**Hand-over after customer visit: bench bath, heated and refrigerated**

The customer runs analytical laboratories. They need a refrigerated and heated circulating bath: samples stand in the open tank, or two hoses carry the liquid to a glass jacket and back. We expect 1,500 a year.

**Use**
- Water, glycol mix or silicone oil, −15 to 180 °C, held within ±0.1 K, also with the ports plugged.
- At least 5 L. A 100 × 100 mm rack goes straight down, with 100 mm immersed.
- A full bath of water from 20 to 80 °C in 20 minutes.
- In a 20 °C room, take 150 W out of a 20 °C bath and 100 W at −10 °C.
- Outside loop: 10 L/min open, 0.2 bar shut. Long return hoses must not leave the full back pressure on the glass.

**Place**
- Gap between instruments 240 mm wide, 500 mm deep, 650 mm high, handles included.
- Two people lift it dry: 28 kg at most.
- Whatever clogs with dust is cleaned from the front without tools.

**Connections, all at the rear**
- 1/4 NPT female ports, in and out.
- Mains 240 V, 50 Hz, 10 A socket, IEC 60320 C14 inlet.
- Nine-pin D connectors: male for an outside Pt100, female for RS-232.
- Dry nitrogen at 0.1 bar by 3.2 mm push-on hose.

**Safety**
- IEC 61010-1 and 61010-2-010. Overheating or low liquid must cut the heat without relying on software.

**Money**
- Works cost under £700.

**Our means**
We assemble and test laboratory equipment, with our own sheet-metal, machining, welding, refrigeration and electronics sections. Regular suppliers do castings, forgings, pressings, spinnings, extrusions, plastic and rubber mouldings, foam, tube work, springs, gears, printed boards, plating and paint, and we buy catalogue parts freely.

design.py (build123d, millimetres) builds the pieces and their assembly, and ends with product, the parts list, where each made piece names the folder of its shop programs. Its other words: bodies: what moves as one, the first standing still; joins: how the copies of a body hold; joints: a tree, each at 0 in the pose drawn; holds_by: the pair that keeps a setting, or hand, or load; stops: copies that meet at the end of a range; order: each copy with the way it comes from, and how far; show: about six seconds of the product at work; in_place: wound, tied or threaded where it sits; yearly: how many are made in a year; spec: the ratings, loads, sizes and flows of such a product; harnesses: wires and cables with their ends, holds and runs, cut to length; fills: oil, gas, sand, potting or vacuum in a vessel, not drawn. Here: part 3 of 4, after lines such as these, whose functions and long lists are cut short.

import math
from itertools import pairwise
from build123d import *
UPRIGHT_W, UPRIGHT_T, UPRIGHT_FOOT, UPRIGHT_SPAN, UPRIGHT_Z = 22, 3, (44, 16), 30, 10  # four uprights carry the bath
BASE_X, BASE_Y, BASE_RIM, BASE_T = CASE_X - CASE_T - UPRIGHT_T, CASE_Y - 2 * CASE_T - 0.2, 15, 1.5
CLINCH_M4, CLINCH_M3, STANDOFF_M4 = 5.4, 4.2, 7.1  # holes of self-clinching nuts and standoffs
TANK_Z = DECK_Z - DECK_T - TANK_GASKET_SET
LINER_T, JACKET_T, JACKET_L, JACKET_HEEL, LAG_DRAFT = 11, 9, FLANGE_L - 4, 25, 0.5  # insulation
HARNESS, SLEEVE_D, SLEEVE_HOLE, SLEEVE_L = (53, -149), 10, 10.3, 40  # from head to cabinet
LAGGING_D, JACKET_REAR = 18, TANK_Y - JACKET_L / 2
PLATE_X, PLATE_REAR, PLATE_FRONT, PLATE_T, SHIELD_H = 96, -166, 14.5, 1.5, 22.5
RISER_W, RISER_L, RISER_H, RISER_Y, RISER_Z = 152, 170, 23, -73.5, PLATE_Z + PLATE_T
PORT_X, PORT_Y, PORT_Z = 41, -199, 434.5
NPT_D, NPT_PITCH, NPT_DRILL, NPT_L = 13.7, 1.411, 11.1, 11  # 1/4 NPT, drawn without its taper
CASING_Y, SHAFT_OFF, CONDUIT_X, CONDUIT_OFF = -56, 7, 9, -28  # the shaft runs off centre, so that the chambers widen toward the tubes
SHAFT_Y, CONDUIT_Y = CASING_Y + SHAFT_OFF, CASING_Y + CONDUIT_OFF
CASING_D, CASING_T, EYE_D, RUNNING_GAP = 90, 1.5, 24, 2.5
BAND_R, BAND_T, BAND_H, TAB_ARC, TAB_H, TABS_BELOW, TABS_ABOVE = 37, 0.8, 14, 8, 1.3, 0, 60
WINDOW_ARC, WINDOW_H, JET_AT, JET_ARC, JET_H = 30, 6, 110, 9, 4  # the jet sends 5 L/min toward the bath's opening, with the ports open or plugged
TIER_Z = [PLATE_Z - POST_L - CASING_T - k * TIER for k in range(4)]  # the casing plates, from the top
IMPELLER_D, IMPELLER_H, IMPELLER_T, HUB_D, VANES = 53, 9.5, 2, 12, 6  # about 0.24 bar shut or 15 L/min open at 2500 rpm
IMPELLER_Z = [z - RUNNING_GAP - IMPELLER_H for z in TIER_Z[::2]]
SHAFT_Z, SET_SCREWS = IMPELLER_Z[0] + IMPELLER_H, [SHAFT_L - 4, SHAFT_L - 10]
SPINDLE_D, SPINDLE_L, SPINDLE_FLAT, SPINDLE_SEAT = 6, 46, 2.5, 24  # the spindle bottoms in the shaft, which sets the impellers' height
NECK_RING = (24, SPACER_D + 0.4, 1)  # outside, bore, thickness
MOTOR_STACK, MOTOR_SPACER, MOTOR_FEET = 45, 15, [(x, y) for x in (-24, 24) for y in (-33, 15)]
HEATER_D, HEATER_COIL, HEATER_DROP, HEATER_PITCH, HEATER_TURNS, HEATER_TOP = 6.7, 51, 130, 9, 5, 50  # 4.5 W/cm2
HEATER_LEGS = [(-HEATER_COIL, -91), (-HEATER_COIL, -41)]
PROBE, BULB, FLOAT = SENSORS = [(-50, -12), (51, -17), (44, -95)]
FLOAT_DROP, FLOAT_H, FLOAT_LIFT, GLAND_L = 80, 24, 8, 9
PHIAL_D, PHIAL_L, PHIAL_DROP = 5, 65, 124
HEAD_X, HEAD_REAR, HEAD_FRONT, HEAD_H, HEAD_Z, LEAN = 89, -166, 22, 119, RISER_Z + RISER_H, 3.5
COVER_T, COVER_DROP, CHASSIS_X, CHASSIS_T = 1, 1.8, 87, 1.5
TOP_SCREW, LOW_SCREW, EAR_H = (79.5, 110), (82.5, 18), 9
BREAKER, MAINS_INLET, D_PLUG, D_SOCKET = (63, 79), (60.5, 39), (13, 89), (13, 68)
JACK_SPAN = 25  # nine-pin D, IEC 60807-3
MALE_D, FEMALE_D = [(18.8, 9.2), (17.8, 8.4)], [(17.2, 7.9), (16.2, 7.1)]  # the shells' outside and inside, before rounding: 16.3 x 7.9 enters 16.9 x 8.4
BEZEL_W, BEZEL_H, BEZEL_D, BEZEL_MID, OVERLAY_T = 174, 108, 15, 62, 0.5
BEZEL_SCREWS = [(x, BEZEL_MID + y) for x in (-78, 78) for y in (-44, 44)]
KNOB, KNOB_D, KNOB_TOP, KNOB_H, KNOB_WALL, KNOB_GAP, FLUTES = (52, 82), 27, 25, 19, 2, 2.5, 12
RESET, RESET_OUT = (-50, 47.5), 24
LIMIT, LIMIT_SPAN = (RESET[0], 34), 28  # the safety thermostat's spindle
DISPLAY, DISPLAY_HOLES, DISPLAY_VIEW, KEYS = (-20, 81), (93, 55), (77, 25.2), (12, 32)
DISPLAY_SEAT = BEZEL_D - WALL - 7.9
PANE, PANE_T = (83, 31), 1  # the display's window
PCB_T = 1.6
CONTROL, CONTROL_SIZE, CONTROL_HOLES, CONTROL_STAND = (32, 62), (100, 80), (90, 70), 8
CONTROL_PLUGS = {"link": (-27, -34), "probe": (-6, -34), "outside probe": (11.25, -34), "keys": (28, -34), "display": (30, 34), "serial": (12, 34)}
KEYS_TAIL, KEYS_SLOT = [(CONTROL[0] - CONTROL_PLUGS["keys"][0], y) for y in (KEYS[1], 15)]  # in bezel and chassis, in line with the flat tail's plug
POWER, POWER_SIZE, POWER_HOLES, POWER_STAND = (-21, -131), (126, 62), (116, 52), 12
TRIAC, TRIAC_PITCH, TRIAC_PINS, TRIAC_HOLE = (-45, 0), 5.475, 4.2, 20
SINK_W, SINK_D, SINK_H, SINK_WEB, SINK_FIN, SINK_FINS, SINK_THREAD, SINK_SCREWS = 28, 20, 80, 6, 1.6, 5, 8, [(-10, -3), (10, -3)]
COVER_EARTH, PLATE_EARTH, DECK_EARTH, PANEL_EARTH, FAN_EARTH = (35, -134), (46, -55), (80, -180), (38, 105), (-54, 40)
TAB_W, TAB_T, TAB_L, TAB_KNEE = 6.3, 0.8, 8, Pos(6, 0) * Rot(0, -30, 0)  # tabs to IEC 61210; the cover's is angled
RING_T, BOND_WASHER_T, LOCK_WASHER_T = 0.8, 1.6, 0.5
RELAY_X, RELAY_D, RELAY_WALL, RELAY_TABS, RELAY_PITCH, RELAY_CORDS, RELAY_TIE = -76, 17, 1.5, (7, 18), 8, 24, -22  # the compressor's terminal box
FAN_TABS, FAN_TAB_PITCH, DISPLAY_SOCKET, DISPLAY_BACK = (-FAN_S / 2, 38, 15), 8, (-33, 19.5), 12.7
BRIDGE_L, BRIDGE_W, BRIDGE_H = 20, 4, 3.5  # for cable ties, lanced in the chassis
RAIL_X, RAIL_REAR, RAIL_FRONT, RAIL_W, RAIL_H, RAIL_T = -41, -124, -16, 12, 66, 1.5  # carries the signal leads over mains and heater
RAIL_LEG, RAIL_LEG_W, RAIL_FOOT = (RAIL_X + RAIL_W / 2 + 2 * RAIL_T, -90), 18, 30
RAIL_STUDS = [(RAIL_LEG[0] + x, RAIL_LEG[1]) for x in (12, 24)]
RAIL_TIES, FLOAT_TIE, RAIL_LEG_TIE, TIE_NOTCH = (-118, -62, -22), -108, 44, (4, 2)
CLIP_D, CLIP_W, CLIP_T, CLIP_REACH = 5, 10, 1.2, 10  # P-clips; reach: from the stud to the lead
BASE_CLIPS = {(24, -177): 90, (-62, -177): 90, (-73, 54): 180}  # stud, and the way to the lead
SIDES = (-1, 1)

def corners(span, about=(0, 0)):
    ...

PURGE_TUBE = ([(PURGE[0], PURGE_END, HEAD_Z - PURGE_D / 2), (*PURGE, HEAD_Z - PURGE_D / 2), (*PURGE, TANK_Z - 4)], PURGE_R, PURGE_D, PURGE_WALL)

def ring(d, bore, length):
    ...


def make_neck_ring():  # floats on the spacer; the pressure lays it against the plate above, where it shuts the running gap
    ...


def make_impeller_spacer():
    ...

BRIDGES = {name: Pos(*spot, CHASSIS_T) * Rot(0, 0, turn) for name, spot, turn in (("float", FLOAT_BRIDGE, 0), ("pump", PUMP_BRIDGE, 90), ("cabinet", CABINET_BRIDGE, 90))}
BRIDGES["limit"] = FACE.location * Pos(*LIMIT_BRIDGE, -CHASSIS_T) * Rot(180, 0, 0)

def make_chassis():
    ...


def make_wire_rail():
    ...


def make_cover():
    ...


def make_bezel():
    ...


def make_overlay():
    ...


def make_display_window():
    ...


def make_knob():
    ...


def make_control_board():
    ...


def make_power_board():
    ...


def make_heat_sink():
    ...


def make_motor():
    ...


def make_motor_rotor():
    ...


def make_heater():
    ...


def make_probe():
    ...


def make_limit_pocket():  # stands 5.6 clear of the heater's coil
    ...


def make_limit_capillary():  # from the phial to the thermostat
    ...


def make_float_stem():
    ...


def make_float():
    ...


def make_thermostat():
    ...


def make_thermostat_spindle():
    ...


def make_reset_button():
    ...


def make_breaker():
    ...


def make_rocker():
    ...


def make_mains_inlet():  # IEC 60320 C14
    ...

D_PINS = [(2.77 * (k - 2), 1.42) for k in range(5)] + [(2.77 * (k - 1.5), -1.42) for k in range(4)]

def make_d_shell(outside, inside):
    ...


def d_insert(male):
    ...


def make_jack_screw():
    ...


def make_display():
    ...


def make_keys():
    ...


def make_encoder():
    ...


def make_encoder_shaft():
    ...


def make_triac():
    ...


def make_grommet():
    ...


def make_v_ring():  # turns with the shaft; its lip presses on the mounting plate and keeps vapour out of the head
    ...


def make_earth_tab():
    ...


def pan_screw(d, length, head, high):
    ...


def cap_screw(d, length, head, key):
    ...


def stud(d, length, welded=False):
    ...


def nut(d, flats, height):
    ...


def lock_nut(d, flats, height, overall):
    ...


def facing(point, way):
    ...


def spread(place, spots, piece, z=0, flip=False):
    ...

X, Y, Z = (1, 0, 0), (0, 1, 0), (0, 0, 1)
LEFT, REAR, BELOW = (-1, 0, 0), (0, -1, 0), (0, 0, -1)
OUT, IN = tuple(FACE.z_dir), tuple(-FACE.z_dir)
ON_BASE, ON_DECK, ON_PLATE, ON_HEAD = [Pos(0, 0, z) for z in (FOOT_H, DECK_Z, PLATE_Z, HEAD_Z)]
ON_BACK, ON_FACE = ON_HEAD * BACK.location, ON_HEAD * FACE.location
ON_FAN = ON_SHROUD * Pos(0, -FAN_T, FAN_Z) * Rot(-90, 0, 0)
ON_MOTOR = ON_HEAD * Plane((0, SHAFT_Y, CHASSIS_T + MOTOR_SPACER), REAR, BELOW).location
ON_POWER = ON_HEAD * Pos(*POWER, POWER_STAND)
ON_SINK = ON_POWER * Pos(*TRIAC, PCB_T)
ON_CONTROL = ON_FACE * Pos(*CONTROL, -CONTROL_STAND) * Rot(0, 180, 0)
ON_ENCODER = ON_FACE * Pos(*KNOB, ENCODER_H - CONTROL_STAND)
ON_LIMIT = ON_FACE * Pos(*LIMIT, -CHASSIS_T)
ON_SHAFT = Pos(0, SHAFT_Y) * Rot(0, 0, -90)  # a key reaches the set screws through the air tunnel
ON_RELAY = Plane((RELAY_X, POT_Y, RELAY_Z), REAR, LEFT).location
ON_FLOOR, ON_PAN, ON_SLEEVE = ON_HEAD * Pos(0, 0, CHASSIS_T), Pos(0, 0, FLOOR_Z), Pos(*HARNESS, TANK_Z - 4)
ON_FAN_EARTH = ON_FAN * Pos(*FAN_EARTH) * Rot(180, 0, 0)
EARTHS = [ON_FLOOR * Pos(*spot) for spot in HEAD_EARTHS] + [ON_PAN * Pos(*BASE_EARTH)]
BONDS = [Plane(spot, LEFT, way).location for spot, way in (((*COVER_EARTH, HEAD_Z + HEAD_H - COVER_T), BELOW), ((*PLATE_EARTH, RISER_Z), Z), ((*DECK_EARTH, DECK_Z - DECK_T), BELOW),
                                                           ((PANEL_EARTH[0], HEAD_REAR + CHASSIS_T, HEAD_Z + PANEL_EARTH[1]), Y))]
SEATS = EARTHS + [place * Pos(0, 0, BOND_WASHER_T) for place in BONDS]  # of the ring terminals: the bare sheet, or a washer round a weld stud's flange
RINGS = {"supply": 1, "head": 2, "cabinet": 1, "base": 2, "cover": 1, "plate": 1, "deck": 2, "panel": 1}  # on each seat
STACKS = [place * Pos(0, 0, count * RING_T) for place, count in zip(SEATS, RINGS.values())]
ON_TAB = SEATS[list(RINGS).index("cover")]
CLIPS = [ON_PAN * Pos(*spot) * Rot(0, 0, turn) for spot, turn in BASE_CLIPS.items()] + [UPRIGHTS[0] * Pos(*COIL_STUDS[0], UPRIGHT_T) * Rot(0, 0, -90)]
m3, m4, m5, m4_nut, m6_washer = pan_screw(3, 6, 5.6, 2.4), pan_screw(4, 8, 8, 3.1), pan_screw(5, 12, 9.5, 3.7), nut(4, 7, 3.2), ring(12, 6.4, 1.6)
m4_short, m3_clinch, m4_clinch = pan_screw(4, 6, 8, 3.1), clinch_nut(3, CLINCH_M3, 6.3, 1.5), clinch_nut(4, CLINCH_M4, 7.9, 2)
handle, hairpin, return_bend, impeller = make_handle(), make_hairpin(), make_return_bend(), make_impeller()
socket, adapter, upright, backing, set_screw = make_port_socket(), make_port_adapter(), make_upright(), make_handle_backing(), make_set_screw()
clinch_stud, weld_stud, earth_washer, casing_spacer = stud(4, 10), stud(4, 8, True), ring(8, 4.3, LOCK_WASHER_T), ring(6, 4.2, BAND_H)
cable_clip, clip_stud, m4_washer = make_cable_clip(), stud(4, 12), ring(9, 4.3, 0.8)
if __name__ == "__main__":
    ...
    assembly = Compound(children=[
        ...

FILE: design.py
        *[ON_SHAFT * facing((SPINDLE_FLAT + 4, 0, SHAFT_Z + z), X) * set_screw for z in SET_SCREWS],  # Set screw
        Pos(0, SHAFT_Y, RISER_Z) * make_v_ring(),  # V-ring
        *[ON_SHAFT * Pos(0, 0, z) * impeller for z in IMPELLER_Z],  # Impeller
        Pos(0, SHAFT_Y, TIER_Z[2] - NECK_RING[2]) * make_neck_ring(),  # Neck ring
        Pos(0, SHAFT_Y, IMPELLER_Z[1] + IMPELLER_H) * make_impeller_spacer(),  # Impeller spacer
        Pos(0, SHAFT_Y, IMPELLER_Z[1] - 1.6) * m6_washer,  # Impeller washer
        facing((0, SHAFT_Y, IMPELLER_Z[1] - 1.6), BELOW) * lock_nut(6, 10, 4.5, 6),  # Impeller nut
        ON_MOTOR * make_motor(),  # Motor
        ON_MOTOR * make_motor_rotor(),  # Motor rotor
        *spread(ON_MOTOR, MOTOR_FEET, ring(8, 4.3, MOTOR_SPACER)),  # Motor spacer
        *spread(ON_MOTOR, MOTOR_FEET, lock_nut(4, 7, 3.2, 5), MOTOR_SPACER + CHASSIS_T),  # Motor nut
        ON_PLATE * make_heater(),  # Heater
        *spread(ON_PLATE, HEATER_LEGS, nut(10, 16, 5), PLATE_T),  # Heater nut
        ON_PLATE * Pos(*PROBE) * make_probe(),  # Probe
        ON_PLATE * Pos(*BULB) * make_limit_pocket(),  # Limit pocket
        ON_PLATE * Pos(*BULB, -PHIAL_DROP) * stud(PHIAL_D, PHIAL_L),  # Limit bulb
        ON_PLATE * Pos(*BULB, PHIAL_L - PHIAL_DROP) * make_limit_capillary(),  # Limit capillary
        ON_PLATE * Pos(*FLOAT) * make_float_stem(),  # Float stem
        ON_PLATE * Pos(*FLOAT, -FLOAT_DROP) * make_float(),  # Float
        *spread(ON_PLATE, SENSORS, nut(8, 13, 4), PLATE_T),  # Gland nut
        ON_HEAD * make_chassis(),  # Chassis
        *spread(ON_HEAD, SENSORS, make_grommet()),  # Grommet
        *[place * Pos(0, 0, -CHASSIS_T) * clinch_stud for place in EARTHS],  # Earth stud
        *[place * weld_stud for place in BONDS],  # Bond stud
        *[place * m6_washer for place in BONDS],  # Bond washer
        ON_TAB * make_earth_tab(),  # Earth tab
        *[place * earth_washer for place in STACKS + [ON_FAN_EARTH * Pos(0, 0, RING_T)]],  # Earth washer
        *[place * Pos(0, 0, LOCK_WASHER_T) * m4_nut for place in STACKS],  # Earth nut
        ON_FAN_EARTH * Pos(0, 0, RING_T + LOCK_WASHER_T) * cap_screw(4, 6, 7, 3),  # Earth screw
        ON_FLOOR * make_wire_rail(),  # Wire rail
        *spread(ON_HEAD, RAIL_STUDS, stud(3, 8)),  # Rail stud
        *spread(ON_FLOOR, RAIL_STUDS, nut(3, 5.5, 2.4), RAIL_T),  # Rail nut
        *[place * cable_clip for place in CLIPS],  # Cable clip
        *[place * Pos(0, 0, -t) * clip_stud for place, t in zip(CLIPS, [BASE_T] * len(BASE_CLIPS) + [UPRIGHT_T])],  # Clip stud
        *[place * Pos(0, 0, 2 * CLIP_T) * m4_washer for place in CLIPS],  # Clip washer
        *[place * Pos(0, 0, 2 * CLIP_T + 0.8) * m4_nut for place in CLIPS],  # Clip nut
        ON_HEAD * make_cover(),  # Cover
        *[ON_BACK * Pos(s * x, z, out) * m3 for (x, z), out in ((TOP_SCREW, 0), (LOW_SCREW, COVER_T)) for s in SIDES],  # Cover screw
        *[ON_BACK * facing((s * x, z, -CHASSIS_T - ear), BELOW) * m3_clinch for (x, z), ear in ((TOP_SCREW, COVER_T), (LOW_SCREW, 0)) for s in SIDES],  # Cover nut
        ON_BACK * Pos(*BREAKER) * make_breaker(),  # Breaker
        ON_BACK * Pos(*BREAKER) * make_rocker(),  # Rocker
        ON_BACK * Pos(*MAINS_INLET) * make_mains_inlet(),  # Mains inlet
        ON_BACK * Pos(*D_PLUG, -CHASSIS_T) * make_d_shell(*MALE_D),  # Probe connector
        ON_BACK * Pos(*D_PLUG, -CHASSIS_T) * d_insert(True),  # Probe connector insert
        ON_BACK * Pos(*D_SOCKET, -CHASSIS_T) * make_d_shell(*FEMALE_D),  # Serial connector
        ON_BACK * Pos(*D_SOCKET, -CHASSIS_T) * d_insert(False),  # Serial connector insert
        *spread(ON_BACK, [(x + s * JACK_SPAN / 2, z) for x, z in (D_PLUG, D_SOCKET) for s in SIDES], make_jack_screw()),  # Jack screw
        ON_FACE * make_bezel(),  # Bezel
        *spread(ON_FACE, BEZEL_SCREWS, pan_screw(2.9, 9.5, 5.5, 2.4), -CHASSIS_T, True),  # Bezel screw

        ON_FACE * Pos(*DISPLAY, BEZEL_D - PANE_T) * make_display_window(),  # Display window
        ON_FACE * Pos(0, 0, BEZEL_D) * make_overlay(),  # Overlay
        ON_FACE * Pos(*KEYS, BEZEL_D + OVERLAY_T) * make_keys(),  # Keys
        ON_FACE * Pos(*DISPLAY, DISPLAY_SEAT) * make_display(),  # Display
        *spread(ON_FACE, corners(DISPLAY_HOLES, DISPLAY), pan_screw(2.2, 6.5, 4.2, 1.8), DISPLAY_SEAT - PCB_T, True),  # Display screw
        ON_FACE * Pos(*KNOB, BEZEL_D + KNOB_GAP) * make_knob(),  # Knob
        ON_FACE * Pos(*KNOB, BEZEL_D + KNOB_GAP + 3) * ring(9, 8.2, 4),  # Knob ring
        ON_ENCODER * make_encoder(),  # Encoder
        ON_ENCODER * make_encoder_shaft(),  # Encoder shaft
        ON_LIMIT * make_thermostat(),  # Thermostat
        ON_FACE * Pos(*LIMIT, BEZEL_D) * make_thermostat_spindle(),  # Thermostat spindle
        ON_FACE * Pos(*RESET, RESET_OUT) * make_reset_button(),  # Reset button
        *spread(ON_LIMIT, [(s * LIMIT_SPAN / 2, 0) for s in SIDES], m4, CHASSIS_T),  # Thermostat screw
        ON_CONTROL * make_control_board(),  # Control board
        *spread(ON_CONTROL, corners(CONTROL_HOLES), ring(CLINCH_M3, 3, CONTROL_STAND), -CONTROL_STAND),  # Short standoff
        *spread(ON_CONTROL, corners(CONTROL_HOLES), cap_screw(3, 6, 5.5, 2.5), PCB_T),  # Control board screw
        ON_POWER * make_power_board(),  # Power board
        *spread(ON_POWER, corners(POWER_HOLES), ring(CLINCH_M3, 3, POWER_STAND), -POWER_STAND),  # Long standoff
        *spread(ON_POWER, corners(POWER_HOLES), m3, PCB_T),  # Power board screw
        ON_SINK * make_heat_sink(),  # Heat sink
        *spread(ON_SINK, SINK_SCREWS, m3, -PCB_T, True),  # Sink screw
        ON_SINK * make_triac(),  # Triac
        ON_SINK * facing((0, 1.5, TRIAC_HOLE), Y) * m3,  # Triac screw
    ])


# The product

def made(name, material, finish):
    return {name: {"folder": name.lower().replace(" ", "_"), "material": material, "finish": finish}}


def bought(name, material, finish, grams, *threads, **more):
    return {"bought": name, "material": material, "finish": finish, "grams": grams, "threads": list(threads), **more}


def stainless(standard, *names):
    return {name: {"bought": standard, "material": STEEL, "finish": "stainless"} for name in names}


def thread(d, pitch, start, end, spot=(0, 0), male=True):
    return {"male": male, "d": d, "pitch": pitch, "from": [*spot, start], "to": [*spot, end]}


def each(name, count):
    return [f"{name}-{k + 1}" for k in range(count)]


def put(copies, way, travel=30):
    return {"put": [copies] if isinstance(copies, str) else copies, "from": way, "travel": travel}


def earthed(way, *seats, travel=12):
    return [put([f"Earth {name}-{list(RINGS).index(seat) + 1}" for seat in seats], way, travel) for name in ("washer", "nut")]


def upright_studs(k):
    return each("Upright stud", 2 * k)[-2:] + {1: ["Clip stud-4"], 3: each("Coil stud", 2)}.get(k, [])


def group(name, first, *steps):
    return {"group": name, "steps": [{"put": [first]}, *steps]}


def at(place, *point):
    return tuple((place * Pos(*point)).position)


# Wiring: mains and earth in silicone, which bears the 10 A breaker in both sizes; receptacles are insulated, and cores in screw plugs have ferrules
def head(x, y, z):
    return x, y, HEAD_Z + z


def heading(place, way):
    return tuple(Vector(at(place, *way)) - place.position)


def end(copy, by, spot, out, **more):
    return {"on": copy, "by": by, "at": spot, "out": out, **more}


def poles(copy, by, out, pins, **more):
    return end(copy, by, tuple(sum(map(Vector, pins.values()), Vector()) / len(pins)), out, pins=pins, **more)


def power(ref, **more):
    return {"board": "Power board-1", "ref": ref, **more}


def control(ref, **more):
    return {"board": "Control board-1", "ref": ref, **more}


def earth(seat, out, layer=0, **more):
    k = list(RINGS).index(seat)
    return end((each("Earth stud", len(EARTHS)) + each("Bond stud", len(BONDS)))[k], "ring M4", at(SEATS[k], 0, 0, layer * RING_T), out, row=heading(SEATS[k], Z), **more)


def breaker_tabs(z):
    return poles("Breaker-1", "spade 6.3", Y, {pin: at(ON_BACK * Pos(*BREAKER), 5.5 * s, z, -41) for pin, s in zip("LN", SIDES)})


def compressor_tabs(side):
    out, root = RELAY_TABS
    return poles("Compressor-1", "spade 6.3", BELOW, {pin: at(ON_RELAY, side * RELAY_CORDS / 2 + k * RELAY_PITCH, root - TAB_L, out) for k, pin in enumerate(("L", "N", "PE"), -1)}, row=X)


def solder_cups(copy, spot, hand, numbers):
    """Seen from outside, pin 1 is on the left of a male connector (hand 1) and on the right of a female one (-1)."""
    return poles(copy, "solder", Y, {n: at(ON_BACK * Pos(*spot, -CHASSIS_T), hand * D_PINS[int(n) - 1][0], D_PINS[int(n) - 1][1], -9) for n in numbers})


def tie(copy, spot, along, **more):
    return {"tie": copy, "at": spot, "along": along, **more}


def bridge_tie(name, d, **more):
    return tie("Chassis-1", at(ON_HEAD * BRIDGES[name], 0, 0, BRIDGE_H + d / 2), heading(BRIDGES[name], X), **more)


def shelf_tie(y, d, aside=0):
    return tie("Wire rail-1", at(ON_FLOOR, RAIL_X + aside, y, RAIL_H + d / 2), Y)


def cord_anchor(side):
    return tie("Compressor-1", at(ON_RELAY, side * RELAY_CORDS / 2, RELAY_TIE, RELAY_TABS[0]), Z)


def clip(k):
    return {"by": f"Cable clip-{k}", "at": at(CLIPS[k - 1], CLIP_REACH, 0, CLIP_T + CLIP_D / 2), "along": heading(CLIPS[k - 1], Y)}


def covered(cover, *via):
    return {"via": via, "cover": cover}


def dressed(*via, **more):
    return {"via": via, "dressed": True, **more}


HEAVY, LIGHT = [{pole: f"{mm2} mm2 silicone {colour}" for pole, colour in (("L", "brown"), ("N", "blue"), ("PE", "green-yellow"))} for mm2 in (1.5, 0.75)]
LINK = [("+5V", "red", 0.3), ("GND", "black", 0.3), ("ARMED", "white", 0.01), ("HEAT", "orange", 0.01), ("SAFE", "violet", 0.01), ("COOL", "grey", 0.01), ("PUMP", "pink", 0.01)]
PT100 = [("FORCE", "red"), ("HIGH", "red"), ("LOW", "white"), ("REF", "white")]

HARNESSES = [
    {"name": "Inlet", "after": "Mains inlet-1",  # IEC 60320 C14: seen from outside, live is on the left
     "ends": {"inlet": poles("Mains inlet-1", "spade 6.3", Y, {pin: at(ON_BACK * Pos(*MAINS_INLET), 7 * s, -2, -24) for pin, s in zip("LN", SIDES)}), "breaker": breaker_tabs(-14)},
     "runs": [["inlet", 65, head(61, -96, 51), "breaker"]],
     "wires": [[f"{pin}_IN", f"inlet.{pin}", f"breaker.{pin}", HEAVY[pin], 9.9] for pin in "LN"]},
    {"name": "Supply earth", "after": "Mains inlet-1",  # on a stud of its own, and with the most slack: it is the last to part if the inlet is pulled out
     "ends": {"inlet": end("Mains inlet-1", "spade 6.3", at(ON_BACK * Pos(*MAINS_INLET), 0, 2, -24), Y), "stud": earth("supply", Y)},
     "runs": [dressed("inlet", 80, head(63, -121, 46), head(74, -112, 46), head(79, -103, 16), "stud")],
     "wires": [["PE", "inlet.1", "stud.1", HEAVY["PE"]]]},
    {"name": "Mains", "after": "Mains inlet-1",
     "ends": {"breaker": breaker_tabs(14), "board": power("J1", keyed="coding key on pole 1")},
     "runs": [covered("twisted", "breaker", 95, head(52, -97, 90), head(24, -106, 70), "board")],
     "wires": [[pin, f"breaker.{pin}", f"board.{k}", HEAVY[pin], 9.9] for k, pin in enumerate("LN", 1)]},
    {"name": "Heater", "after": "Power board screw-1",
     "ends": {"board": power("J4"), **{name: end("Heater-1", "flag 6.3", at(ON_PLATE, *leg, HEATER_TOP - TAB_L / 2), LEFT) for name, leg in zip(("rear", "front"), HEATER_LEGS)}},
     "holds": {"fork": {"at": head(-70, -91, 45), "along": (-0.2, 0.4, -0.9)}},
     "runs": [["board", 40, head(-63, -102, 55), "fork"], ["fork", 32, "rear"], ["fork", 70, head(-72, -56, 24), "front"]],
     "wires": [["L_HEAT", "board.1", "rear.1", HEAVY["L"], 6.7], ["N", "board.3", "front.1", HEAVY["N"], 6.7]]},
    {"name": "Pump", "after": "Rail nut-1",
     "ends": {"board": power("J2", keyed="coding key on pole 2"), "stud": earth("head", Y, 1),
              "coil": poles("Motor-1", "flag 6.3", X, {pin: at(ON_MOTOR, 9 * s, -36, -MOTOR_STACK - 18) for pin, s in zip("NL", SIDES)}),
              "frame": end("Motor-1", "flag 6.3", at(ON_MOTOR, 24, -36, -MOTOR_STACK - 7), X)},
     "holds": {"bridge": bridge_tie("pump", 5), "fork": {"at": head(66, -42, 48), "along": Z}},
     "runs": [covered("sleeve", "board", 125, head(4, -96, 52), head(40, -88, 40), head(60, -78, 16), "bridge", 50, "fork"),
              ["fork", 52, head(60, -47, 78), "coil"], ["fork", 52, "frame"], ["fork", 60, "stud"]],
     "wires": [["L_PUMP", "board.1", "coil.L", LIGHT["L"], 0.7], ["N", "board.2", "coil.N", LIGHT["N"], 0.7], ["PE", "frame.1", "stud.1", LIGHT["PE"]]]},
    {"name": "Plate earth", "after": "Bond washer-2",  # earths the heater's sheath and the pump
     "ends": {"plate": earth("plate", REAR), "stud": earth("head", (-0.8, -0.6, 0), after="Rail nut-1")},
     "runs": [dressed("plate", 86, *[head(FLOAT[0] + 2, FLOAT[1] + y, z) for y, z in ((15, -15), (1, -10), (0, 17))], head(60, -86, 17), "stud")],
     "wires": [["PE", "plate.1", "stud.1", HEAVY["PE"]]]},
    {"name": "Cover earth", "after": "Bond washer-4",  # its loop lets the cover rise until a hand reaches the tab, and is too short to reach the motor's fan
     "ends": {"panel": earth("panel", LEFT), "cover": end("Earth tab-1", "spade 6.3", at(ON_TAB * TAB_KNEE, TAB_L, 0, TAB_T / 2), heading(ON_TAB * TAB_KNEE, X), row=Y)},
     "runs": [["panel", 120, head(-18, -159, 105), head(-31, -146, 105), head(-16, -134, 104), "cover"]],
     "wires": [["PE", "panel.1", "cover.1", HEAVY["PE"]]]},
    {"name": "Float", "after": "Rail nut-1",  # the sleeve is its second insulation, as it passes under mains leads
     "ends": {"float": end("Float stem-1", "lead", at(ON_PLATE, *FLOAT, GLAND_L), Z), "board": power("J7")},
     "holds": {"floor": bridge_tie("float", 2.6), "leg": tie("Wire rail-1", at(ON_FLOOR, RAIL_LEG[0] + 1.3, RAIL_LEG[1], RAIL_LEG_TIE), Z), "shelf": shelf_tie(FLOAT_TIE, 2.6, 4.7)},
     "runs": [covered("sleeve", "float", 48, head(FLOAT[0] - 2, FLOAT[1] - 1, 4), "floor", 66, head(-4, -90, 16), "leg", 40, head(-30, -95, 67), "shelf", 85, head(-24, -140, 52), "board")],
     "wires": [[net, f"board.{k}", f"float.{k}", "AWG24 PTFE yellow", 0.1] for k, net in enumerate(("ARMED", "LIMIT"), 1)]},
    {"name": "Signals", "after": "Jack screw-1",
     "ends": {"power": power("J5"), "control": control("J1"), "limit": power("J6"), "outside": control("J3"), "serial": control("J6"),
              **{f"tab {k}": end("Thermostat-1", "spade 6.3", at(ON_LIMIT, -10 * s, 26, -22), heading(ON_LIMIT, Y), row=X) for k, s in enumerate(SIDES, 1)},
              "male": solder_cups("Probe connector insert-1", D_PLUG, 1, "12345"), "female": solder_cups("Serial connector insert-1", D_SOCKET, -1, "235")},
     "holds": {**{name: shelf_tie(y, d) for name, y, d in zip(("rear", "middle", "front"), RAIL_TIES, (8, 8, 5))}, "panel": bridge_tie("limit", 3.8)},
     "runs": [["power", 75, "rear"], covered("braid", "rear", 56, "middle", 40, "front"),
              covered("twisted", "limit", 90, head(-14, -146, 62), "rear"), ["male", 80, "rear"], covered("twisted", "female", 75, "rear"),
              ["middle", 95, head(-56, -36, 62), "control"], ["middle", 90, head(-31, -32, 62), head(-30, -16, 36), "outside"], covered("twisted", "front", 65, head(-38, -6, 98), head(-28, 1, 112), "serial"),
              dressed("front", 89, head(-34, -6, 70), head(18, -2, 80), "panel", cover="sleeve"), ["panel", 28, "tab 1"], ["panel", 42, head(48, 2, 82), "tab 2"]],
     "wires": [*[[net, f"power.{k}", f"control.{k}", f"AWG24 {colour}", amps] for k, (net, colour, amps) in enumerate(LINK, 1)],
               *[[net, f"limit.{k}", f"tab {k}.1", "AWG22 red", 0.1] for k, net in enumerate(("LIMIT", "+5V"), 1)],
               # TIA-574, wired as a modem is, for a straight lead to a computer
               ["TXD", "serial.1", "female.2", "AWG24 orange", 0.01], ["RXD", "serial.2", "female.3", "AWG24 white", 0.01], ["GND", "serial.3", "female.5", "AWG24 black", 0.01]],
     "cables": [{"kind": "4x0.09 screened PTFE cable", "d": 3, "from": "outside", "to": "male",
                 "cores": [*[[f"{net}2", str(k), str(k), colour, 0.001] for k, (net, colour) in enumerate(PT100, 1)], ["GND", "5", "5", "screen", 0]]}]},
    {"name": "Probe", "after": "Riser nut-1",
     "ends": {"probe": end("Probe-1", "lead", at(ON_PLATE, *PROBE, GLAND_L), Z), "board": control("J2", fitted_in_place=True)},
     "runs": [["probe", 54, head(*PROBE, 2), "board"]],
     "cables": [{"kind": "4x0.09 PTFE cable", "d": 2.5, "from": "board", "to": "probe", "cores": [[f"{net}1", str(k), str(k), colour, 0.001] for k, (net, colour) in enumerate(PT100, 1)]}]},
    {"name": "Display", "after": "Control board screw-1",
     "ends": {"board": control("J5", keyed="not needed: the lead is the same from either end"),
              "display": end("Display-1", "JST XH 4", at(ON_FACE * Pos(*DISPLAY, DISPLAY_SEAT), *DISPLAY_SOCKET, -DISPLAY_BACK), IN, row=X)},
     "runs": [covered("twisted", "board", 68, head(10, 1, 112), head(42, -4, 104), "display")],
     "wires": [[net, f"board.{5 - k}", f"display.{k}", f"AWG26 {colour}", amps]
               for k, (net, colour, amps) in enumerate((("GND", "black", 0.06), ("+5V", "red", 0.06), ("SDA", "white", 0.01), ("SCL", "grey", 0.01)), 1)]},
    {"name": "Keys", "after": "Control board screw-1",  # the keypad's own tail, which comes with its crimped housing
     "ends": {"keys": end("Keys-1", "lead", at(ON_FACE, *KEYS_TAIL, BEZEL_D + OVERLAY_T), IN, row=X), "board": control("J4")},
     "runs": [dressed("keys", 80, at(ON_FACE, *KEYS_TAIL, 7), at(ON_FACE, *KEYS_SLOT, 5), at(ON_FACE, *KEYS_SLOT, -34), at(ON_CONTROL, *CONTROL_PLUGS["keys"], 26), "board")],
     "cables": [{"kind": "polyester ribbon 5-way", "from": "keys", "to": "board", "amps": 0.001}]},
    {"name": "Cabinet", "after": "Harness sleeve-1",
     "ends": {"board": power("J3", keyed="coding keys on both poles", after="Dome nut-1", fitted_in_place=True),
              "head": earth("cabinet", (-0.9, -0.4, 0), after="Dome nut-1", fitted_in_place=True), "compressor": compressor_tabs(1),
              "deck in": earth("deck", (-0.9, 0.4, 0)), "deck out": earth("deck", (-0.9, -0.4, 0), 1), "base in": earth("base", (0.9, 0.4, 0)), "base out": earth("base", (-0.9, 0.4, 0), 1)},
     "holds": {"bridge": bridge_tie("cabinet", 5, after="Dome nut-1"), "fork": {"at": (HARNESS[0], JACKET_REAR - 8, TANK_Z - 32), "along": Z},
               **{name: {"by": "glue", "on": "Harness sleeve-1", "at": at(ON_SLEEVE, 0, -1.2, z), "along": Z} for name, z in (("upper seal", SLEEVE_L - 3), ("lower seal", 3))},
               **{name: {"by": "tape", "on": "Tank jacket-1", "at": (HARNESS[0], JACKET_REAR - 2.7 + down * math.tan(math.radians(LAG_DRAFT)), TANK_Z - down), "along": Z}
                  for name, down in (("top", 62), ("heel", 148))},
               "right": clip(1), "left": clip(2), "upright": clip(4), "anchor": cord_anchor(1)},
     "runs": [covered("sleeve", "board", 130, head(-12, -100, 56), head(30, -97, 44), head(50, -104, 18), "bridge"),
              ["head", 32, "bridge", 40, "upper seal", SLEEVE_L - 6, "lower seal", 36, (HARNESS[0], JACKET_REAR, TANK_Z - 14), "fork"], ["fork", 43, "deck in"], ["fork", 52, "deck out"],
              covered("sleeve", "fork", 31, "top", 86, "heel"), covered("ties", "heel", 266, (HARNESS[0], -163, 140), (HARNESS[0], -166, 50), "right"),
              covered("sleeve", "right", 86, "left", 80, "upright", 85, (-88, -82, 40), "anchor"),
              ["right", 36, "base in"], ["left", 36, "base out"], ["anchor", 20, "compressor"]],
     "wires": [["L_COOL", "board.1", "compressor.L", LIGHT["L"], 1.3], ["N", "board.2", "compressor.N", LIGHT["N"], 1.3],
               ["PE", "head.1", "deck in.1", LIGHT["PE"]], ["PE", "deck out.1", "base in.1", LIGHT["PE"]], ["PE", "base out.1", "compressor.PE", LIGHT["PE"]]]},
    {"name": "Fan", "after": "Harness sleeve-1",
     "ends": {"compressor": compressor_tabs(-1), "frame": end("Earth screw-1", "ring M4", at(ON_FAN_EARTH), LEFT, row=REAR),
              "fan": poles("Fan frame-1", "spade 2.8", LEFT, {pin: at(ON_FAN * Pos(FAN_TABS), -TAB_L, 0, s * FAN_TAB_PITCH / 2) for pin, s in zip("LN", SIDES)})},
     "holds": {"anchor": cord_anchor(-1), "base": clip(3), "fork": {"at": (-86, 80, 50), "along": (-0.1, 0.3, 0.9)}},
     "runs": [["compressor", 20, "anchor"], covered("sleeve", "anchor", 125, (-88, -25, 34), "base", 47, "fork"), ["fork", 42, "fan"], ["fork", 41, "frame"]],
     "wires": [["L_COOL", "compressor.L", "fan.L", LIGHT["L"], 0.13], ["N", "compressor.N", "fan.N", LIGHT["N"], 0.13], ["PE", "compressor.PE", "frame.1", LIGHT["PE"]]]},
]

STEEL, GREY, BLACK = "stainless steel 304", "#8f8d8c paint", "black plastic"
COMPRESSOR = "hermetic compressor R134a 240 V 160 W, 6 cm3, with start relay, overload, terminal cover and sleeved rubber mounts"
FAN = "metal-frame axial fan 240 V 20 W, 120 square, 38 deep, 160 m3/h, with 2.8 tabs"
MOTOR = "shaded-pole motor 240 V 95 W, 25 W at the shaft, 2500 rpm, frame 61, stack 45, four studs, spindle 6 with flat, with cooling fan and thermal cut-out"
FLOAT_SWITCH = "stainless reed float switch M8x1, 200 C"
THERMOSTAT = "capillary limit thermostat 50-220 C, manual reset"
SWITCH = "rocker switch and circuit breaker, 2-pole, 250 V 10 A, snap-in, cut-out 44 x 22"
ROTARY = "rotary encoder 11 mm, 20 detents, 20 pulses, shaft 30, push switch"

product = {
    "name": "Refrigerated circulating bath, 6 L",
    "yearly": 1500,
    "pieces": {
        **made("Base pan", "galvanised steel DX51D", "zinc steel"),
        **made("Upright", "galvanised steel DX51D", "zinc steel"),
        **made("Rear wrapper", "steel DC01", GREY),
        **made("Front wrapper", "steel DC01", GREY),
        **made("Grille", "steel DC01", GREY),
        **made("Air filter", "foam", "black foam"),
        **made("Handle", "aluminium 6061-T6", "#0b4f9e anodised aluminium"),
        **made("Handle backing", "galvanised steel DX51D", "zinc steel"),
        **made("Deck", STEEL, "stainless"),
        **made("Tank", STEEL, "stainless"),
        **made("Tank gasket", "foam", "#6b3418 rubber"),  # closed-cell silicone sponge for 200 C
        **made("Tank limiter", STEEL, "stainless"),
        **made("Tank jacket", "foam", "dark grey foam"),  # closed-cell PIR with a moulded skin, for 150 C
        **made("Shroud", "galvanised steel DX51D", "zinc steel"),
        **made("Fin pack", "aluminium 3003-H14", "aluminium"),
        **made("Hairpin", "copper", "copper"),
        **made("Return bend", "copper", "copper"),
        **made("Discharge line", "copper", "copper"),
        **made("Liquid line", "copper", "copper"),
        **made("Capillary", "copper", "copper"),
        **made("Capillary bush", "copper", "copper"),
        **made("Feed line", "copper", "copper"),
        **made("Evaporator", STEEL, "stainless"),
        **made("Evaporator stay", STEEL, "stainless"),
        **made("Suction line", "copper", "copper"),
        **made("Charging tube", "copper", "copper"),
        **made("Head gasket", "foam", "#24479c rubber"),  # closed-cell silicone sponge for 200 C
        **made("Head limiter", STEEL, "stainless"),
        **made("Mounting plate", STEEL, "stainless"),
        **made("Riser", "PPS-GF40", "#173247 plastic"),
        **made("Inlet tube", STEEL, "stainless"),
        **made("Outlet tube", STEEL, "stainless"),
        **made("Tube saddle", STEEL, "stainless"),
        **made("Purge tube", STEEL, "stainless"),
        **made("Post", STEEL, "stainless"),
        **made("Top plate", STEEL, "stainless"),
        **made("Suction plate", STEEL, "stainless"),
        **made("Pressure plate", STEEL, "stainless"),
        **made("Bottom plate", STEEL, "stainless"),
        **made("Window band", STEEL, "stainless"),
        **made("Band", STEEL, "stainless"),
        **made("Jet band", STEEL, "stainless"),
        **made("Neck ring", "PTFE", "white plastic"),
        **made("Pump shaft", STEEL, "stainless"),
        **made("Impeller", "PPS-GF40", "#5a4632 plastic"),
        **made("Impeller spacer", STEEL, "stainless"),
        **made("Chassis", "steel DC01", "#b4b4b4 paint"),
        **made("Cover", "steel DC01", GREY),
        **made("Bezel", "PC-ABS V0", "#3f7096 plastic"),
        **made("Display window", "PC", "clear"),
        **made("Overlay", "PC", "#cfd0d0 plastic"),
        **made("Knob", "ABS", "#8e9192 plastic"),
        **made("Control board", "FR4", "green"),
        **made("Power board", "FR4", "green"),
        **made("Heat sink", "aluminium 6063-T6", "black anodised aluminium"),
        **made("Wire rail", "galvanised steel DX51D", "zinc steel"),
        "Compressor": bought(COMPRESSOR, "mild steel S235", "black paint", 7200),
        "Terminal cover": bought(COMPRESSOR, "PA6 V0", BLACK, 11),
        "Compressor mount": bought(COMPRESSOR, "rubber", "black rubber", 10),
        "Drier": bought("copper filter drier 19 x 66, 3A molecular sieve, 6.35 to 1.8", "copper", "copper", 35),
        "Access valve": bought("refrigeration access valve 1/4 SAE with core and cap, solder socket 6.35", "brass", "brass", 22),
        "Tank liner": bought("glass-fibre needle felt insulation mat, 12 thick, 550 C, 0.2 m2", "glass-fibre felt", "white felt", 330),
        "Suction lagging": bought("slit closed-cell foam pipe insulation 6 x 6, 570 long", "foam", "black foam", 9),
        "Feed lagging": bought("slit closed-cell foam pipe insulation 6 x 6, 260 long", "foam", "black foam", 4),
        **{name: bought("cable tie 3.6 x 150, screw eye M4, nylon, 180 N", "PA66", BLACK, 1, flexible=True) for name in ("Coil tie", "Drier tie")},
        "Fan frame": bought(FAN, "die-cast aluminium", "black paint", 341, thread(4, 0.7, 0, 5, FAN_EARTH, False)),
        "Fan rotor": bought(FAN, "steel hub with pa6 blades", "dark grey plastic", 209),
        "Motor": bought(MOTOR, "electrical steel", "grey steel", 1200, *[thread(4, 0.7, 0, 25, spot) for spot in MOTOR_FEET]),
        "Motor rotor": bought(MOTOR, "steel", "steel", 260),
        "Heater": bought("coiled tubular immersion heater 240 V 1600 W, sheath 6.7, M10x1 glands", STEEL, "stainless", 360, *[thread(10, 1, 0, GLAND_L, spot) for spot in HEATER_LEGS]),
        "Probe": bought("temperature probe Pt100, 3 x 100, M8x1, four-core cable", STEEL, "stainless", 12, thread(8, 1, 0, GLAND_L)),
        "Limit pocket": bought("stainless thermostat pocket 6 x 5.2 x 125, M8x1 gland", STEEL, "stainless", 13, thread(8, 1, 0, GLAND_L)),
        "Float stem": bought(FLOAT_SWITCH, STEEL, "stainless", 25, thread(8, 1, 0, GLAND_L)),
        "Float": bought(FLOAT_SWITCH, STEEL, "stainless", 6),
        "Thermostat": bought(THERMOSTAT, "zinc steel", "zinc steel", 65, *[thread(4, 0.7, 0, -8, (s * LIMIT_SPAN / 2, 0), False) for s in SIDES]),
        "Thermostat spindle": bought(THERMOSTAT, "zinc steel", "zinc steel", 5),
        "Limit bulb": bought(THERMOSTAT, "copper", "copper", 8),
        "Limit capillary": bought(THERMOSTAT, "copper", "copper", 1.1),
        "Reset button": bought(THERMOSTAT, "PA6", "#c8202c plastic", 0.5),
        "Breaker": bought(SWITCH, "PA6", BLACK, 40),
        "Rocker": bought(SWITCH, "PA6", BLACK, 3),
        "Mains inlet": bought("IEC 60320 C14 appliance inlet, 250 V 10 A, snap-in, flange 34 x 24", "PA6", BLACK, 11),
        "Probe connector": bought("D-sub connector, 9 pins, male", "steel", "nickel", 4, *[thread(3, 0.5, 0, -5, (s * JACK_SPAN / 2, 0), False) for s in SIDES]),
        "Probe connector insert": bought("D-sub connector, 9 pins, male", "PBT-GF30", "#c9ae80 plastic", 2),
        "Serial connector": bought("D-sub connector, 9 pins, female", "steel", "nickel", 4, *[thread(3, 0.5, 0, -5, (s * JACK_SPAN / 2, 0), False) for s in SIDES]),
        "Serial connector insert": bought("D-sub connector, 9 pins, female", "PBT-GF30", "#e6e0cc plastic", 2),
        "Jack screw": bought("D-sub jack screw M3 x 6 with washer", "brass", "nickel", 1, thread(3, 0.5, 0, -6)),
        "Display": bought("LCD module with I2C backpack 2004, 20 x 4, 98 x 60, 5 V, with upright JST XH socket", "glass", "blue, lit", 72),
        "Keys": bought("self-adhesive membrane keypad 1 x 4, 69 x 20", "PET", "dark grey plastic", 3),
        "Encoder": bought(ROTARY, "zinc steel", "zinc steel", 4.5),
        "Encoder shaft": bought(ROTARY, "aluminium", "blackened steel", 2),
        "Triac": bought("triac 600 V 25 A, insulated TOP3 case", "epoxy", BLACK, 4.5),
        "Port socket": bought("stainless 304 hexagon pipe coupling 1/4 NPT, with weld socket for 12.7 tube, 17 x 27", STEEL, "stainless", 28, thread(NPT_D, NPT_PITCH, 0, -NPT_L, male=False)),
        "Port adapter": bought("brass hexagon adapter 1/4 NPT, bore 8", "brass", "brass", 22, thread(NPT_D, NPT_PITCH, 0, -NPT_L)),
        "Harness sleeve": bought("silicone sleeving 10 x 7, 40 long", "silicone", "black rubber", 2),
        "V-ring": bought("V-ring shaft seal VA-12, FKM", "rubber FKM", "black rubber", 0.8),
        "Grommet": bought("rubber grommet for a 12 mm hole, 12 x 8, 1.5 mm panel", "rubber", "black rubber", 0.8, flexible=True),
        "Foot": bought("tapered rubber foot, 20 across and 12 high, with steel washer for M4", "rubber", "black rubber", 4),
        "Earth tab": bought("push-on tab 6.3 x 0.8, angled, with M4 eye, tinned brass", "brass", "tin", 0.7),
        "Cable clip": bought("nylon P-clip 5 mm, 10 wide, M4, black", "PA6", BLACK, 0.55, flexible=True),
        "Thumb screw": bought("knurled thumb screw M4 x 8, low, head 16 x 3.5", STEEL, "stainless", 6, thread(4, 0.7, 0, -8)),
        "Mount washer": bought("large or penny washer ISO7093 M6, 18 x 1.6, zinc steel", "zinc steel", "zinc steel", 2.8),
        **{name: bought(f"weld stud M4 x {length}, ISO 13918 PT, stainless A2", STEEL, "stainless", length / 10, thread(4, 0.7, 2, length))
           for name, length in (("Deck stud", 8), ("Bond stud", 8), ("Tank stud", 10), ("Riser stud", 30))},
        "Motor spacer": bought("aluminium round spacer M4 x 15, plain, outside 8", "aluminium", "aluminium", 1.5),
        "Casing spacer": bought("stainless distance sleeve 6 x 4.2 x 14", STEEL, "stainless", 1.6),
        "Earth washer": bought("toothed lock washer DIN 6798 A 4.3, stainless A2", STEEL, "stainless", 0.14),
        "Impeller nut": bought("all-metal prevailing-torque lock nut DIN 980 M6, stainless A2", STEEL, "stainless", 2.5, thread(6, 1, 0, 6, male=False)),
        "Knob ring": bought("spring steel knob compression clip 8.2 x 4", "spring steel", "blackened steel", 0.3),
        **{name: {"bought": "CLINCH M4"} for name in ("Base nut", "Wrapper nut", "Grille nut", "Fan nut")},
        "Cover nut": {"bought": "CLINCH M3"},
        "Mount stud": {"bought": "STUD M6x35"},
        **{name: {"bought": "STUD M4x10"} for name in ("Upright stud", "Coil stud", "Shroud stud", "Earth stud")},
        "Rail stud": {"bought": "STUD M3x8"},
        "Clip stud": {"bought": "STUD M4x12"},
        "Drier standoff": {"bought": "STANDOFF M4x8"},
        "Short standoff": {"bought": "STANDOFF M3x8"},
        "Long standoff": {"bought": "STANDOFF M3x12"},
        # the set screws, and the studs, screws and plain nuts of pump, riser, uprights, ties, clips, rail, fan and shroud, go in with high-temperature threadlocker
        **stainless("ISO7045 M3x6", "Cover screw", "Power board screw", "Sink screw", "Triac screw"),
        **stainless("ISO7045 M4x8", "Foot screw", "Deck screw", "Post screw", "Thermostat screw"),
        **stainless("ISO7045 M4x6", "Wrapper screw"),
        **stainless("ISO4762 M3x6", "Control board screw"),
        **stainless("ISO4762 M4x6", "Earth screw"),
        **stainless("ISO4762 M4x8", "Drier screw"),
        **stainless("ISO7045 M4x45", "Fan screw"),
        **stainless("ROD M4x60", "Casing stud"),
        **stainless("ISO7045 M5x12", "Handle screw"),
        **stainless("TAPPING 2.9x9.5", "Bezel screw"),
        **stainless("TAPPING 2.2x6.5", "Display screw"),
        **stainless("ISO4026 M3x4", "Set screw"),
        **stainless("ISO4032 M4", "Upright nut", "Coil nut", "Casing nut", "Tank nut", "Shroud nut", "Riser nut", "Earth nut", "Clip nut"),
        **stainless("ISO4032 M3", "Rail nut"),
        **stainless("ISO10511 M4", "Motor nut"),
        **stainless("ISO7040 M6", "Mount nut"),
        **stainless("ISO4035 M8x1", "Gland nut"),
        **stainless("ISO4035 M10x1", "Heater nut"),
        **stainless("DIN1587 M4", "Dome nut"),
        **stainless("ISO7089 M4", "Deck washer", "Clip washer"),
        **stainless("ISO7089 M6", "Impeller washer", "Bond washer"),
    },
    "bodies": {
        "frame": ["Base pan-1"],
        "pump": ["Motor rotor-1", "Pump shaft-1", *each("Set screw", 2), "V-ring-1", *each("Impeller", 2), "Impeller spacer-1", "Impeller washer-1", "Impeller nut-1"],
        "fan": ["Fan rotor-1"],
        "knob": ["Encoder shaft-1", "Knob-1", "Knob ring-1"],
        "rocker": ["Rocker-1"],
        "limit": ["Thermostat spindle-1"],
        "reset": ["Reset button-1"],
        "float": ["Float-1"],
    },
    "joints": [
        {"name": "pump", "type": "hinge", "on": "frame", "moves": "pump", "at": at(ON_MOTOR), "axis": Z},
        {"name": "fan", "type": "hinge", "on": "frame", "moves": "fan", "at": at(ON_FAN), "axis": Y},
        {"name": "knob", "type": "hinge", "on": "frame", "moves": "knob", "at": at(ON_ENCODER), "axis": IN, "holds_by": ["Encoder shaft-1", "Encoder-1"]},
        {"name": "rocker", "type": "hinge", "on": "frame", "moves": "rocker", "at": at(ON_BACK, *BREAKER), "axis": LEFT, "range": [0, 36], "holds_by": ["Rocker-1", "Breaker-1"]},
        {"name": "limit", "type": "hinge", "on": "frame", "moves": "limit", "at": at(ON_LIMIT), "axis": IN, "range": [0, 270], "holds_by": ["Thermostat spindle-1", "Thermostat-1"]},
        {"name": "reset", "type": "slide", "on": "frame", "moves": "reset", "at": at(ON_FACE, *RESET), "axis": IN, "range": [0, 2]},  # the thermostat's own spring returns it
        {"name": "float", "type": "slide", "on": "frame", "moves": "float", "at": at(ON_PLATE, *FLOAT, -FLOAT_DROP), "axis": Z, "range": [0, FLOAT_LIFT], "holds_by": "load"},
    ],
    "stops": [{"joint": "float", "at": lift, "between": ["Float-1", "Float stem-1"]} for lift in (0, FLOAT_LIFT)],
    "joins": [
        # self-clinching fasteners: the sheet flows into their grooves, before it is coated
        *[[copy, sheet, "press"] for sheet, copies in {
            "Base pan-1": each("Mount stud", 4) + each("Shroud stud", 4) + each("Base nut", 14) + each("Clip stud", 3) + ["Earth stud-4", "Drier standoff-1"],
            **{f"Upright-{k}": [*upright_studs(k), f"Wrapper nut-{k}"] for k in range(1, 5)}, "Front wrapper-1": each("Grille nut", 2), "Shroud-1": each("Fan nut", 4),
            "Chassis-1": each("Short standoff", 4) + each("Long standoff", 4) + each("Cover nut", 4)[2:] + each("Earth stud", 3) + each("Rail stud", 2), "Cover-1": each("Cover nut", 2),
        }.items() for copy in copies],
        # stud welds and TIG; a jig holds the port tubes' ends true to the posts' holes
        *[[copy, "Deck-1", "weld"] for copy in each("Tank stud", 10) + each("Deck stud", 4) + ["Bond stud-3"]],
        *[[copy, "Mounting plate-1", "weld"] for copy in each("Riser stud", 4) + each("Tube saddle", 2) + ["Bond stud-2", "Inlet tube-1", "Outlet tube-1"]],
        *[[f"{name}-{k}", pipe, "weld"] for name in ("Port socket", "Tube saddle") for k, pipe in ((1, "Inlet tube-1"), (2, "Outlet tube-1"))],
        *[[copy, other, "weld"] for copy in each("Evaporator stay", 2) for other in ("Evaporator-1", "Tank-1")],
        ["Evaporator-1", "Tank-1", "weld"], ["Bond stud-1", "Cover-1", "weld"], ["Bond stud-4", "Chassis-1", "weld"],
        # the hairpins slide in and are then expanded into fins and end plates
        *[[copy, other, "crimp"] for copy in each("Hairpin", 4) for other in ("Fin pack-1", "Shroud-1")],
        # the refrigerant's circuit, silver-brazed by torch
        *[[a, b, "solder"] for a, b in pairwise([
            "Access valve-1", "Charging tube-1", "Compressor-1", "Discharge line-1", "Hairpin-4", "Return bend-3", "Hairpin-3", "Return bend-2", "Hairpin-2", "Return bend-1", "Hairpin-1",
            "Liquid line-1", "Drier-1", "Capillary-1", "Capillary bush-1", "Feed line-1", "Evaporator-1", "Suction line-1", "Compressor-1"])],
        # silicone adhesive; a bead of it closes the jacket's rim to the flange and fills the notches round stubs and harness
        ["Tank liner-1", "Tank-1", "glue"], ["Tank jacket-1", "Tank-1", "glue"], ["Suction lagging-1", "Suction line-1", "glue"], ["Feed lagging-1", "Feed line-1", "glue"],
        ["Purge tube-1", "Mounting plate-1", "glue"], ["Harness sleeve-1", "Deck-1", "glue"],
        ["Coil tie-1", "Capillary-1", "tie"], ["Coil tie-2", "Capillary-1", "tie"], ["Drier tie-1", "Drier-1", "tie"],
        ["V-ring-1", "Pump shaft-1", "press"],
        ["Overlay-1", "Bezel-1", "glue"], ["Display window-1", "Overlay-1", "glue"], ["Keys-1", "Overlay-1", "glue"],  # adhesive film
        ["Knob ring-1", "Knob-1", "clamp"], ["Knob-1", "Encoder shaft-1", "press"],  # the grip is the ring's, which closes the slit boss
        ["Encoder-1", "Control board-1", "solder"], ["Triac-1", "Power board-1", "solder"],
        *[[copy, "Chassis-1", "snap"] for copy in ["Breaker-1", "Mains inlet-1", "Cover-1"] + each("Grommet", 3)],
    ],
    "harnesses": HARNESSES,
    "fills": [{"in": "Tank-1", "of": "water", "litres": 6},  # oil is filled cold to 5 L, which grow to 5.9 at 200 C
              {"in": "Evaporator-1", "of": "refrigerant R134a, 62 g", "litres": 0.05}],

    "spec": {
        "size": [216, 437, 563], "grams": 24600, "volts": 240, "watts": 1880, "range_c": [-20, 200], "rpm": 2500, "bar": 0.24,
        "wetted": ["Tank-1", "Evaporator-1", "Inlet tube-1", "Outlet tube-1", *each("Port socket", 2), "Pump shaft-1", *each("Impeller", 2), "Top plate-1", "Suction plate-1",
                   "Pressure plate-1", "Bottom plate-1", "Window band-1", "Band-1", "Jet band-1", *each("Post", 3), *each("Casing spacer", 9), *each("Casing stud", 3), *each("Casing nut", 3),
                   "Impeller spacer-1", "Impeller washer-1", "Impeller nut-1", "Neck ring-1", "Heater-1", "Probe-1", "Limit pocket-1", "Float stem-1", "Float-1", *each("Evaporator stay", 2),
                   *each("Port adapter", 2)],
        "meets": ["water", "glycol", "silicone oil"],
        "hot": {"Heater-1": 250},
        "mates": [*[[f"Port socket-{k + 1}", "1/4 NPT", [s * PORT_X, PORT_Y, PORT_Z], REAR] for k, s in enumerate(SIDES)],
                  ["Purge tube-1", "push-on hose 3.2"], ["Mains inlet-1", "IEC 60320 C14"], ["Probe connector-1", "D-sub 9"], ["Serial connector-1", "D-sub 9"]],
        "flows": [
            {"of": "water", "bar": 0.24, "in": [EYE_D / 2 - 3, SHAFT_Y, TIER_Z[3] + 1], "out": [PORT_X, PORT_Y - 10, PORT_Z]},
            {"of": "water", "bar": 0.24, "in": [EYE_D / 2 - 3, SHAFT_Y, TIER_Z[3] + 1], "out": at(Pos(0, CASING_Y) * Rot(0, 0, JET_AT), BAND_R - 2, 0, TIER_Z[2] - BAND_H / 2)},
            {"of": "water", "bar": 0.24, "in": [-PORT_X, PORT_Y - 10, PORT_Z], "out": [0, CASING_Y - BAND_R + 2, TIER_Z[0] - BAND_H / 2]},
            {"of": "nitrogen", "bar": 0.1, "in": at(Pos(PURGE_TUBE[0][0]), 0, 2, 0), "out": at(Pos(PURGE_TUBE[0][-1]), 0, 0, 2), "bore": 2},
        ],
        "loads": [*[{"on": copy, "newtons": 150, "way": Z} for copy in each("Handle", 2)], {"in": "Hairpin-4", "bar": 18}, {"in": "Evaporator-1", "bar": 10}],
    },
    "order": [
        {"put": ["Base pan-1"]},
        put(each("Mount stud", 4) + each("Shroud stud", 4) + each("Clip stud", 3) + ["Earth stud-4", "Drier standoff-1"], BELOW, 40), put(each("Base nut", 14), Z),
        group("condenser", "Shroud-1", put(each("Fan nut", 4), Y, 80), put("Fin pack-1", Y, 60), put(each("Hairpin", 4), LEFT, 160), put(each("Return bend", 3) + ["Liquid line-1"], X), put("Drier-1", REAR),
              put(["Fan frame-1", "Fan rotor-1"], REAR), put(each("Fan screw", 4), REAR, 50)),
        put("@condenser", Z), put(each("Shroud nut", 4), Z, 220),
        put(["Compressor-1"] + each("Compressor mount", 4), Z, 220), put(each("Mount washer", 4), Z), put(each("Mount nut", 4), Z),
        put("Discharge line-1", X, 170), put("Charging tube-1", LEFT), put("Access valve-1", Y),
        *[step for k, out, inward in ((1, LEFT, X), (2, LEFT, X), (3, X, LEFT), (4, X, LEFT)) for step in (
            group(f"upright {k}", f"Upright-{k}", put(upright_studs(k), out), put(f"Wrapper nut-{k}", inward)), put(f"@upright {k}", out),
            {"put": each("Upright nut", 2 * k)[-2:], "path": [[19 * inward[0], 0, 0], [0, 0, 420]]})],
        group("deck", "Deck-1", put(each("Tank stud", 10) + ["Bond stud-3"], BELOW), put(each("Deck stud", 4), Z)),
        group("bath", "Tank-1", {"put": ["Evaporator-1"], "path": [[0, 32, 0], [0, 0, 160]]}, put(each("Evaporator stay", 2), Z, 170),
              put(["Feed line-1", "Suction line-1"], REAR), put("Capillary bush-1", X), put("Tank gasket-1", Z), put(each("Tank limiter", 10), Z), put("@deck", Z), put(each("Tank nut", 10), BELOW, 170),
              {"put": ["Tank liner-1"], "in_place": "wound"}, put("Tank jacket-1", BELOW, 180), put("Capillary-1", X)),
        {"put": ["@bath"], "path": [[0, -56, 0], [0, 0, 400]]}, put(["Deck screw-1", "Deck screw-2"], LEFT), put(["Deck screw-3", "Deck screw-4"], X),
        {"put": each("Coil tie", 2) + ["Drier tie-1"], "in_place": "tied"}, put(each("Coil nut", 2), LEFT, 8), put("Drier screw-1", Z),
        # the circuit is leak-tested, evacuated and charged before it is lagged and closed in
        *[{"put": [copy], "in_place": "opened"} for copy in ("Suction lagging-1", "Feed lagging-1")],
        # the cabinet is wired once the torch is done with, while its sides are open
        put("Bond washer-3", BELOW, 125), put("Harness sleeve-1", Z, 45),
        *earthed(BELOW, "deck", travel=125), *earthed(Z, "base"), put("Earth washer-9", REAR, 12), put("Earth screw-1", REAR, 12),
        *[step for name in ("Cable clip", "Clip washer", "Clip nut") for step in (put(each(name, 3), Z, 12), put(f"{name}-4", X, 12))], put("Terminal cover-1", LEFT),
        group("rear", "Rear wrapper-1", put("Handle-1", REAR), put("Handle backing-1", Y), put(["Handle screw-1", "Handle screw-2"], Y)),
        {"put": ["@rear"], "path": [[0, 0, -19], [-220, 0, 0]]},
        group("front", "Front wrapper-1", put(each("Grille nut", 2), REAR), put("Handle-2", Y), put("Handle backing-2", REAR), put(["Handle screw-3", "Handle screw-4"], REAR)),
        {"put": ["@front"], "path": [[0, 0, -19], [220, 0, 0]]},
        put(each("Wrapper screw", 10), BELOW),  # the deck's screws are tightened now
        put(each("Foot", 4), BELOW), put(each("Foot screw", 4), BELOW),
        put("Air filter-1", Y), put("Grille-1", Y), put(each("Thumb screw", 2), Y),
        group("fascia", "Bezel-1", put("Display-1", IN), put(each("Display screw", 4), IN), put("Display window-1", OUT), put("Overlay-1", OUT), put("Keys-1", OUT)),
        group("control", "Control board-1", put(["Encoder-1", "Encoder shaft-1"], OUT)),
        group("dial", "Knob-1", put("Knob ring-1", IN)),
        group("sink", "Heat sink-1", put("Triac-1", Y), put("Triac screw-1", Y)),
        group("power", "Power board-1", put("@sink", Z), put(each("Sink screw", 2), BELOW)),
        group("chassis", "Chassis-1", put(each("Long standoff", 4) + each("Earth stud", 3) + each("Rail stud", 2), BELOW), put(each("Short standoff", 4), OUT),
              put(each("Cover nut", 4)[2:] + ["Bond stud-4"], Y), put(each("Grommet", 3), Z),
              put(["Thermostat-1", "Thermostat spindle-1", "Reset button-1"], IN), put(each("Thermostat screw", 2), OUT),
              put("@fascia", OUT), put(each("Bezel screw", 4), IN, 50), put("@control", IN, 40), put(each("Control board screw", 4), IN), put("@dial", OUT),
              put(each("Motor spacer", 4), Z), put(["Motor-1", "Motor rotor-1"], Z, 160), put(each("Motor nut", 4), BELOW), put("Pump shaft-1", BELOW), put(each("Set screw", 2), REAR), put("V-ring-1", BELOW, 170)),
        group("cover", "Cover-1", put(each("Cover nut", 2), Y, 190), put("Bond stud-1", BELOW, 125), put("Bond washer-1", BELOW, 125), put("Earth tab-1", BELOW, 125), *earthed(BELOW, "cover", travel=125)),
        group("inlet", "Inlet tube-1", put("Port socket-1", REAR)),
